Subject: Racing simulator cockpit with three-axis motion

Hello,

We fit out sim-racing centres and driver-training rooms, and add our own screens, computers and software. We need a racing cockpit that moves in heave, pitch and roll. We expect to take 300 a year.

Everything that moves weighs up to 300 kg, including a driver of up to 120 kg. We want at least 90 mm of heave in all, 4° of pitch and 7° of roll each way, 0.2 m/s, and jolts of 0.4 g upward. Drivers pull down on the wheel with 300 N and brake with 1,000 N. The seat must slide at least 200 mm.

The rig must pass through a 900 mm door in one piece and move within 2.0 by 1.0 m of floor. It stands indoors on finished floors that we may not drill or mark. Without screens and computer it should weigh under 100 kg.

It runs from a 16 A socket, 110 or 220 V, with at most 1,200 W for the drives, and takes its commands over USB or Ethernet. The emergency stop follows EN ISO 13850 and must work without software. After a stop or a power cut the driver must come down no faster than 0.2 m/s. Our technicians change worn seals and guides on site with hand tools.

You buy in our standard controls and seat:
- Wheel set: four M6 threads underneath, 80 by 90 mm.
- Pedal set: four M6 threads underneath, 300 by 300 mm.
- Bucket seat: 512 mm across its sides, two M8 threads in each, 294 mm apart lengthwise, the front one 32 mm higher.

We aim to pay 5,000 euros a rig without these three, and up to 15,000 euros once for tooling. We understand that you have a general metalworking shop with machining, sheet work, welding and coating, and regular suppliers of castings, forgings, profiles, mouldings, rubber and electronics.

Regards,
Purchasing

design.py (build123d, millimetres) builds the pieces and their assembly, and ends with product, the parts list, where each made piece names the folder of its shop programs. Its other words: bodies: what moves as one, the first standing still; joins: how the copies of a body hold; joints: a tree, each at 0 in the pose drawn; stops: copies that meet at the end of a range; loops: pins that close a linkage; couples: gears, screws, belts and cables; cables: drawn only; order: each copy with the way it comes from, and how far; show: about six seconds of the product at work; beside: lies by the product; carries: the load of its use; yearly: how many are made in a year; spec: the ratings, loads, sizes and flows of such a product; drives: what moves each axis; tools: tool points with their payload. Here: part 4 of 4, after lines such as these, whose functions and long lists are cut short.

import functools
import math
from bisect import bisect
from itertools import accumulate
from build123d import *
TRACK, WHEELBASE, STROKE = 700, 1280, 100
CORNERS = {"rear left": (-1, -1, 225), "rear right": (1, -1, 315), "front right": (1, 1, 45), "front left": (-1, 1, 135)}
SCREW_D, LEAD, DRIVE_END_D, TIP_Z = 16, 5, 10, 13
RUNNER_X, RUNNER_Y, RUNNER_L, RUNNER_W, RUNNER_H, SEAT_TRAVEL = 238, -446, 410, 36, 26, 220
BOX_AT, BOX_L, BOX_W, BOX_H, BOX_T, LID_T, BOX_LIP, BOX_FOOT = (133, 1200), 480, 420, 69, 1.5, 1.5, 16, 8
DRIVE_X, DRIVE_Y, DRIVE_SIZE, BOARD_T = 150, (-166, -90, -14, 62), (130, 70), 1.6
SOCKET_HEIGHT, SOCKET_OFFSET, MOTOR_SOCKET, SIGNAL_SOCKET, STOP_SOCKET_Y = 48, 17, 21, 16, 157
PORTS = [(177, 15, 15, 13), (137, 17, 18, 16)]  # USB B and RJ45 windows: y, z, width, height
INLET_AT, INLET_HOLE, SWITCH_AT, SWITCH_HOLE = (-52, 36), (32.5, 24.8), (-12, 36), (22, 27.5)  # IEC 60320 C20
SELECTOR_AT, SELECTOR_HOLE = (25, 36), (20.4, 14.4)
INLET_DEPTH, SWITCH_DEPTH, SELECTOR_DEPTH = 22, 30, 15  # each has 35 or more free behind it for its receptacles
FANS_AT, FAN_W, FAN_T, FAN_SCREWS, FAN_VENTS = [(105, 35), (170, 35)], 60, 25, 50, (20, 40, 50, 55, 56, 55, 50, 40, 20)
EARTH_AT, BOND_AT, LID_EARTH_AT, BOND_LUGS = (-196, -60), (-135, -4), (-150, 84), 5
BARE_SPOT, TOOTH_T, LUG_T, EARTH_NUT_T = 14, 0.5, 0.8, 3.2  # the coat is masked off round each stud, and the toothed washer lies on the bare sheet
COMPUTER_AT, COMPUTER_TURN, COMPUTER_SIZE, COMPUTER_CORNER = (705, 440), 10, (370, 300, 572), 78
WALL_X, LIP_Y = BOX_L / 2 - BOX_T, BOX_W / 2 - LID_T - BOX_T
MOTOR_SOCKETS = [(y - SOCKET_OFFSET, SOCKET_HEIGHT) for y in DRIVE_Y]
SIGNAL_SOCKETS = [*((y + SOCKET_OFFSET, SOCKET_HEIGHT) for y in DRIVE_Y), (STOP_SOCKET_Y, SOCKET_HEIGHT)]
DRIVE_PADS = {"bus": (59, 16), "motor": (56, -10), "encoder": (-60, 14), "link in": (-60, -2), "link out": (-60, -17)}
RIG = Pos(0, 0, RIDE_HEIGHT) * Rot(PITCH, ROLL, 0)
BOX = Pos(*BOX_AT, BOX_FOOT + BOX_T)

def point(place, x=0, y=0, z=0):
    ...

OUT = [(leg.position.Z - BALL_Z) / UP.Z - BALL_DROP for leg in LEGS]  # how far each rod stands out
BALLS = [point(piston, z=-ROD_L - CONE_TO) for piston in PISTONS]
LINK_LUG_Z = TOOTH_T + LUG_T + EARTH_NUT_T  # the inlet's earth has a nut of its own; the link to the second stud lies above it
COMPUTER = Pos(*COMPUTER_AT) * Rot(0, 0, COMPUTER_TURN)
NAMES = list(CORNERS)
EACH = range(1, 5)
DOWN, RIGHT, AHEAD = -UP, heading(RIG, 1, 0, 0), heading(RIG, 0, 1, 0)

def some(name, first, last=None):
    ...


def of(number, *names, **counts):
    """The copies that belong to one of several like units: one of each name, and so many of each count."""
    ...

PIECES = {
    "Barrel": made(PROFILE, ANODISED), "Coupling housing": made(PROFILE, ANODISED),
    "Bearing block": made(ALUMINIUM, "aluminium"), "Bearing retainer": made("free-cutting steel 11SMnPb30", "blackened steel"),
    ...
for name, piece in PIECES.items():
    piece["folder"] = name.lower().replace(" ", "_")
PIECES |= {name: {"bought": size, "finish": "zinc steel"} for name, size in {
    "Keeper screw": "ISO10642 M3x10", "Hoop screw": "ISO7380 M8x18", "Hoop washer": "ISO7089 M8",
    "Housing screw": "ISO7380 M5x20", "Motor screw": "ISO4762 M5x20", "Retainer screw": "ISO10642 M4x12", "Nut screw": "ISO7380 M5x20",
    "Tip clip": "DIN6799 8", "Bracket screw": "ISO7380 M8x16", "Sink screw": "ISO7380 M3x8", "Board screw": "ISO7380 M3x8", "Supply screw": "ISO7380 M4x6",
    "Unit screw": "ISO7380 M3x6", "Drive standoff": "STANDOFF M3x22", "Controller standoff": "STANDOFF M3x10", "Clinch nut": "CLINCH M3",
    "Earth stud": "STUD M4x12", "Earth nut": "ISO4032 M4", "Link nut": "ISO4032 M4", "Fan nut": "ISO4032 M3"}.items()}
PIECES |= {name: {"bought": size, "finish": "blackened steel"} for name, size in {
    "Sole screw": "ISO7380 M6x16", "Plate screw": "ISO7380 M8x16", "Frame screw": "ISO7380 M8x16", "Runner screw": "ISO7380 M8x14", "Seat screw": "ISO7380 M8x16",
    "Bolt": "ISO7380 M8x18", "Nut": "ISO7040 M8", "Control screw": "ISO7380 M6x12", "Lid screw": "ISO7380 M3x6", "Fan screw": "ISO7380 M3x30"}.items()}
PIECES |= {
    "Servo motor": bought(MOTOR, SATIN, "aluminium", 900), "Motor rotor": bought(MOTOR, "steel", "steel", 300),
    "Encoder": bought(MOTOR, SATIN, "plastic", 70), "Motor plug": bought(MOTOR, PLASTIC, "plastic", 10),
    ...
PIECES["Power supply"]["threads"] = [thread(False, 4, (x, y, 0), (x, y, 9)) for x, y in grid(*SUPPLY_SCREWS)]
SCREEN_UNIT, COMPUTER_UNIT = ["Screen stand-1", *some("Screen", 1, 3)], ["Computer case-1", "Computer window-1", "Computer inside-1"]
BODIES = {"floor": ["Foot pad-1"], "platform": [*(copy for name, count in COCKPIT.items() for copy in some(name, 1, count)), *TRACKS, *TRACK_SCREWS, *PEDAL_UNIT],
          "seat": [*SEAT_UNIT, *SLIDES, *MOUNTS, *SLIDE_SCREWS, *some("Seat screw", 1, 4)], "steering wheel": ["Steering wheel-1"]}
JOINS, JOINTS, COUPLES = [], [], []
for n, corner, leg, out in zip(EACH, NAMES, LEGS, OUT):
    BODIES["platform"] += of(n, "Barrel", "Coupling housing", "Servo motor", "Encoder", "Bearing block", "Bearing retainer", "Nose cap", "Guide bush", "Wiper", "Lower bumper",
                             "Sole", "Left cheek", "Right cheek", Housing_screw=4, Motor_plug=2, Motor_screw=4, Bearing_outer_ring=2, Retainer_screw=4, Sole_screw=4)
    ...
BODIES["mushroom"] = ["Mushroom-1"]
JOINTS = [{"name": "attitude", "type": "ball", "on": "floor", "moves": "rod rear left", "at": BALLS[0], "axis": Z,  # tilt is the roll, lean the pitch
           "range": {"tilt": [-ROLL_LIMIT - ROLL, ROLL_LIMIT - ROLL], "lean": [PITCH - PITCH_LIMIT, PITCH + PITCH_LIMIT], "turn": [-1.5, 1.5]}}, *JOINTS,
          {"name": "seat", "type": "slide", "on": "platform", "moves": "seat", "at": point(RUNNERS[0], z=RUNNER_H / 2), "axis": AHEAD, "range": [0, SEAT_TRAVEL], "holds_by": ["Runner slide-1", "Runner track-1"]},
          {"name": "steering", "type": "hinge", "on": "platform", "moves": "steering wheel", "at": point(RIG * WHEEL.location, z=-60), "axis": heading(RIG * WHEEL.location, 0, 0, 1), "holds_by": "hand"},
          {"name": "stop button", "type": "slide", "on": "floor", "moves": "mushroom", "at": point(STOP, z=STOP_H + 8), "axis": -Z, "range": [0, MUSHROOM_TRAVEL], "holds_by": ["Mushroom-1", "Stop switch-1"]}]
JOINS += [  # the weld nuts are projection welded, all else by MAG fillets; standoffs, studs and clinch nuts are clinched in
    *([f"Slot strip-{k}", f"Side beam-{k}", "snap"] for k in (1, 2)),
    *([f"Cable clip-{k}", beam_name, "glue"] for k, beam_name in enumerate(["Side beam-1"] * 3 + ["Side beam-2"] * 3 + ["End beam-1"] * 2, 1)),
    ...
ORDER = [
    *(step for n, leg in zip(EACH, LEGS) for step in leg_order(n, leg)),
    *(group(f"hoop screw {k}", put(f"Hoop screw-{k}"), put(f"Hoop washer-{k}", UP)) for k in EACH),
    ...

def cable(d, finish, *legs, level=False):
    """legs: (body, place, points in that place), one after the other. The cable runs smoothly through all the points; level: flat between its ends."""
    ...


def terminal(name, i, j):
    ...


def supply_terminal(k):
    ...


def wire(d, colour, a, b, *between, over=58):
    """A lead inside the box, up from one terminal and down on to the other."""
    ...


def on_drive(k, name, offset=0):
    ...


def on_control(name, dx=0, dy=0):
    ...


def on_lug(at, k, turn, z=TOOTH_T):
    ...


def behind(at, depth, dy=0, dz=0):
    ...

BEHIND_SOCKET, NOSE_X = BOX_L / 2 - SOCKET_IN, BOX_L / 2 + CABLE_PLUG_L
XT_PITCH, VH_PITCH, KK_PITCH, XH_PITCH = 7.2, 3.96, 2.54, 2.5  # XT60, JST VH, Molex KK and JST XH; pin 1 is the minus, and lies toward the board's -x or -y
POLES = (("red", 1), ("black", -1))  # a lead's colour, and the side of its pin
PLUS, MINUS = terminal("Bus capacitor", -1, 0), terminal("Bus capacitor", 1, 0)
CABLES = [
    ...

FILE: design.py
    cable(4.5, "black rubber", ("floor", BOX, [(BOX_L / 2 - 2, *PORTS[0][:2]), (BOX_L / 2 + 22, *PORTS[0][:2]), (340, 200, -3), (450, 160, -6), (490, -100, -6)]),
          ("floor", COMPUTER, [(40, 330, 12), (40, 225, 34), (40, COMPUTER_SIZE[1] / 2 + 20, 60), (40, COMPUTER_SIZE[1] / 2, 60)])),
    *(lead for colour, j in (("brown", -1), ("blue", 1)) for lead in (
        cable(3, f"{colour} plastic", ("floor", BOX, [behind(INLET_AT, INLET_DEPTH, 7 * j, 4), behind(INLET_AT, 44 - 3 * j, 7 * j, 4), behind(SWITCH_AT, 48 - 3 * j, -5 * j, -8), behind(SWITCH_AT, SWITCH_DEPTH, -5 * j, -8)])),
        wire(3, colour, behind(SWITCH_AT, SWITCH_DEPTH, -5 * j, 8), terminal("Mains filter", -1, j), over=54),
        wire(3, colour, terminal("Mains filter", 1, j), supply_terminal(1 + (j > 0)), over=48),
        wire(3, colour, terminal("Mains filter", 1, j), terminal("Logic supply", -1, j)))),
    *(wire(3, "brown", behind(SELECTOR_AT, SELECTOR_DEPTH, dy), supply_terminal(k), (-190, 10 + dy), over=63) for dy, k in ((-4, 3), (4, 4))),
    wire(3, "green", behind(INLET_AT, INLET_DEPTH, 0, -6), on_lug(EARTH_AT, 0, 90), over=24),
    wire(3, "green", on_lug(EARTH_AT, 0, 0, LINK_LUG_Z), on_lug(BOND_AT, 4, 180), (-176, -14), over=20),
    *(wire(3, "green", on_lug(BOND_AT, k, turn), end, over=44) for k, (turn, end) in enumerate(((90, terminal("Logic supply", 0, 0)), (270, terminal("Mains filter", 0, 0)), (225, supply_terminal(0))))),
    wire(3, "green", on_lug(BOND_AT, 3, 20), (LID_EARTH_AT[0] + 4, LID_EARTH_AT[1], BOX_H - TOOTH_T - LUG_T), (-100, 40), (-112, 76), over=50),
    wire(3, "green", supply_terminal(6), supply_terminal(0), over=54),
    wire(4, "red", supply_terminal(5), PLUS, over=50), wire(4, "black", supply_terminal(7), MINUS, over=50),
    cable(4, "red plastic", ("floor", BOX, [PLUS, (-48, -32, 56), (-25, -32, 63), (12, -14, 62), terminal("Bypass contactor", -1, -1)]), level=True),
    wire(4, "black", MINUS, terminal("Terminal block", -1, 1), (0, -62), (18, -80), over=57),
    *(wire(2, "red", terminal("Bypass contactor", i, -1), terminal("Precharge resistor", i, 0), (35 + 22 * i, 10), over=48) for i in (-1, 1)),
    wire(4, "red", terminal("Bypass contactor", 1, -1), terminal("Contactor", -1, -1), over=62), wire(4, "red", terminal("Contactor", 1, -1), terminal("Terminal block", -1, -1), over=62),
    wire(3, "white", terminal("Contactor", 0, 0), terminal("Lowering resistor", -1, 0), over=62), wire(3, "white", terminal("Lowering resistor", 1, 0), terminal("Terminal block", -1, 1), over=40),
    *(wire(3.5, colour, terminal("Terminal block", 1, -j), on_drive(k, "bus", j * XT_PITCH / 2), (80, DRIVE_Y[k] + 10), over=60 + 2 * j) for k in range(4) for colour, j in POLES),
    *(wire(3.5, colour, terminal("Terminal block", 1, -j), on_control("bus", j * XT_PITCH / 2), (72 + 2 * j, -60), (72 + 2 * j, 150)) for colour, j in POLES),
    *(wire(2, colour, terminal("Logic supply", 1, -j), on_control("supply", dy=j * VH_PITCH / 2), (-70, 94 + 2 * j), (40, 94 + 2 * j), over=60) for colour, j in POLES),
    wire(1.6, "yellow", on_control("coil", dy=XH_PITCH), terminal("Brake resistor", -1, 1), (40, 180), (-150, 180), over=46),
    wire(1.6, "yellow", terminal("Brake resistor", 1, 1), terminal("Bypass contactor", -1, 1), over=54), wire(1.6, "yellow", terminal("Bypass contactor", -1, 1), terminal("Contactor", -1, 1), over=57),
    *(wire(1.6, "yellow", terminal(name, 1, 1), on_control("coil", dy=dy), (66, 100), over=64) for name, dy in (("Contactor", -XH_PITCH), ("Bypass contactor", 0))),
    *(wire(3.5, "white", terminal("Brake resistor", i, -1), on_control("resistor", i * XT_PITCH / 2), (60, 130 + 4 * i), over=52) for i in (-1, 1)),
    *(wire(1.2, colour, (-WALL_X + FAN_T, y + FAN_W / 2 - 1, z + 4 * j), on_control(f"fan {k}", j * KK_PITCH / 2), (-180, 184 + 6 * k), (-150, 190 + 3 * k), (100, 190 + 3 * k), over=36 + 4 * k + j)
      for k, (y, z) in enumerate(FANS_AT, 1) for colour, j in POLES),
    wire(3, "grey", on_control("link"), on_drive(3, "link in")), *(wire(3, "grey", on_drive(k + 1, "link out"), on_drive(k, "link in"), over=50) for k in range(3)),
    *(cable(6, "black plastic", ("floor", BOX, [on_drive(k, "motor"), (DRIVE_X + DRIVE_PADS["motor"][0] + 3, y + 5, z - 8), (BEHIND_SOCKET - 6, y, z), (BEHIND_SOCKET, y, z)])) for k, (y, z) in enumerate(MOTOR_SOCKETS)),
    *(cable(3, "grey plastic", ("floor", BOX, [on_drive(k, "encoder"), (DRIVE_X - 46, y, z), (BEHIND_SOCKET - 12, y, z), (BEHIND_SOCKET, y, z)])) for k, (y, z) in enumerate(SIGNAL_SOCKETS[:4])),
    cable(3, "yellow plastic", ("floor", BOX, [on_control("stop"), (152, STOP_SOCKET_Y + 2, SOCKET_HEIGHT - 4), (BEHIND_SOCKET - 12, STOP_SOCKET_Y, SOCKET_HEIGHT), (BEHIND_SOCKET, STOP_SOCKET_Y, SOCKET_HEIGHT)])),
]


def pose(heave=0, pitch=0, roll=0):
    """Leg travels in mm about mid-stroke: pitch lifts the nose, roll lifts the right side, as in a right-hand bend."""
    legs = {f"leg {corner}": STROKE / 2 + heave + pitch * end + roll * side - out for (corner, (side, end, _)), out in zip(CORNERS.items(), OUT)}
    return {"move": {**legs, "steering": -2 * roll}, "seconds": 0.8}


FORCE_PER_TORQUE = 0.9 * 2 * math.pi / (LEAD / 1000)
product = {
    "name": "Three-axis motion system with racing cockpit",
    "yearly": 300,
    "pieces": PIECES,
    "bodies": BODIES,
    "joins": JOINS,
    "joints": JOINTS,
    "loops": [{"between": [f"shoe {corner}", f"rod {corner}"], "type": "ball", "at": ball} for corner, ball in zip(NAMES[1:], BALLS[1:])],
    "stops": [{"joint": "seat", "at": at, "between": ["Runner slide-1", "Runner track-1"]} for at in (0, SEAT_TRAVEL)],
    "couples": COUPLES,
    "drives": [{"joint": f"leg {corner}", "by": of(n, "Servo motor", "Motor rotor"), "rated": round(1.27 * FORCE_PER_TORQUE), "peak": round(3.8 * FORCE_PER_TORQUE), "speed": 3000 / 60 * LEAD}
               for n, corner in zip(EACH, NAMES)],
    "tools": [{"on": "Side beam-1", "at": point(RIG, 0, 0, 450), "payload_kg": 300}],
    "carries": [{"on": ["Seat shell-1"], "newtons": 1650}, {"on": some("Side beam", 1, 2), "newtons": 1700}],  # a 120 kg driver and the rest of the 300 kg, at 1.4 g
    "cables": CABLES,
    "order": ORDER,
    "beside": COMPUTER_UNIT,
    "show": [pose(roll=-46), pose(roll=46), pose(pitch=-46), pose(pitch=46), pose(heave=46), pose(heave=-46), pose()],
    "spec": {"grams": 80000,
             "volts": 220, "watts": 1200,
             "loads": [{"on": "Steering wheel-1", "newtons": 300, "way": DOWN}, {"on": "Pedal-2", "newtons": 1000, "way": AHEAD}]},
}
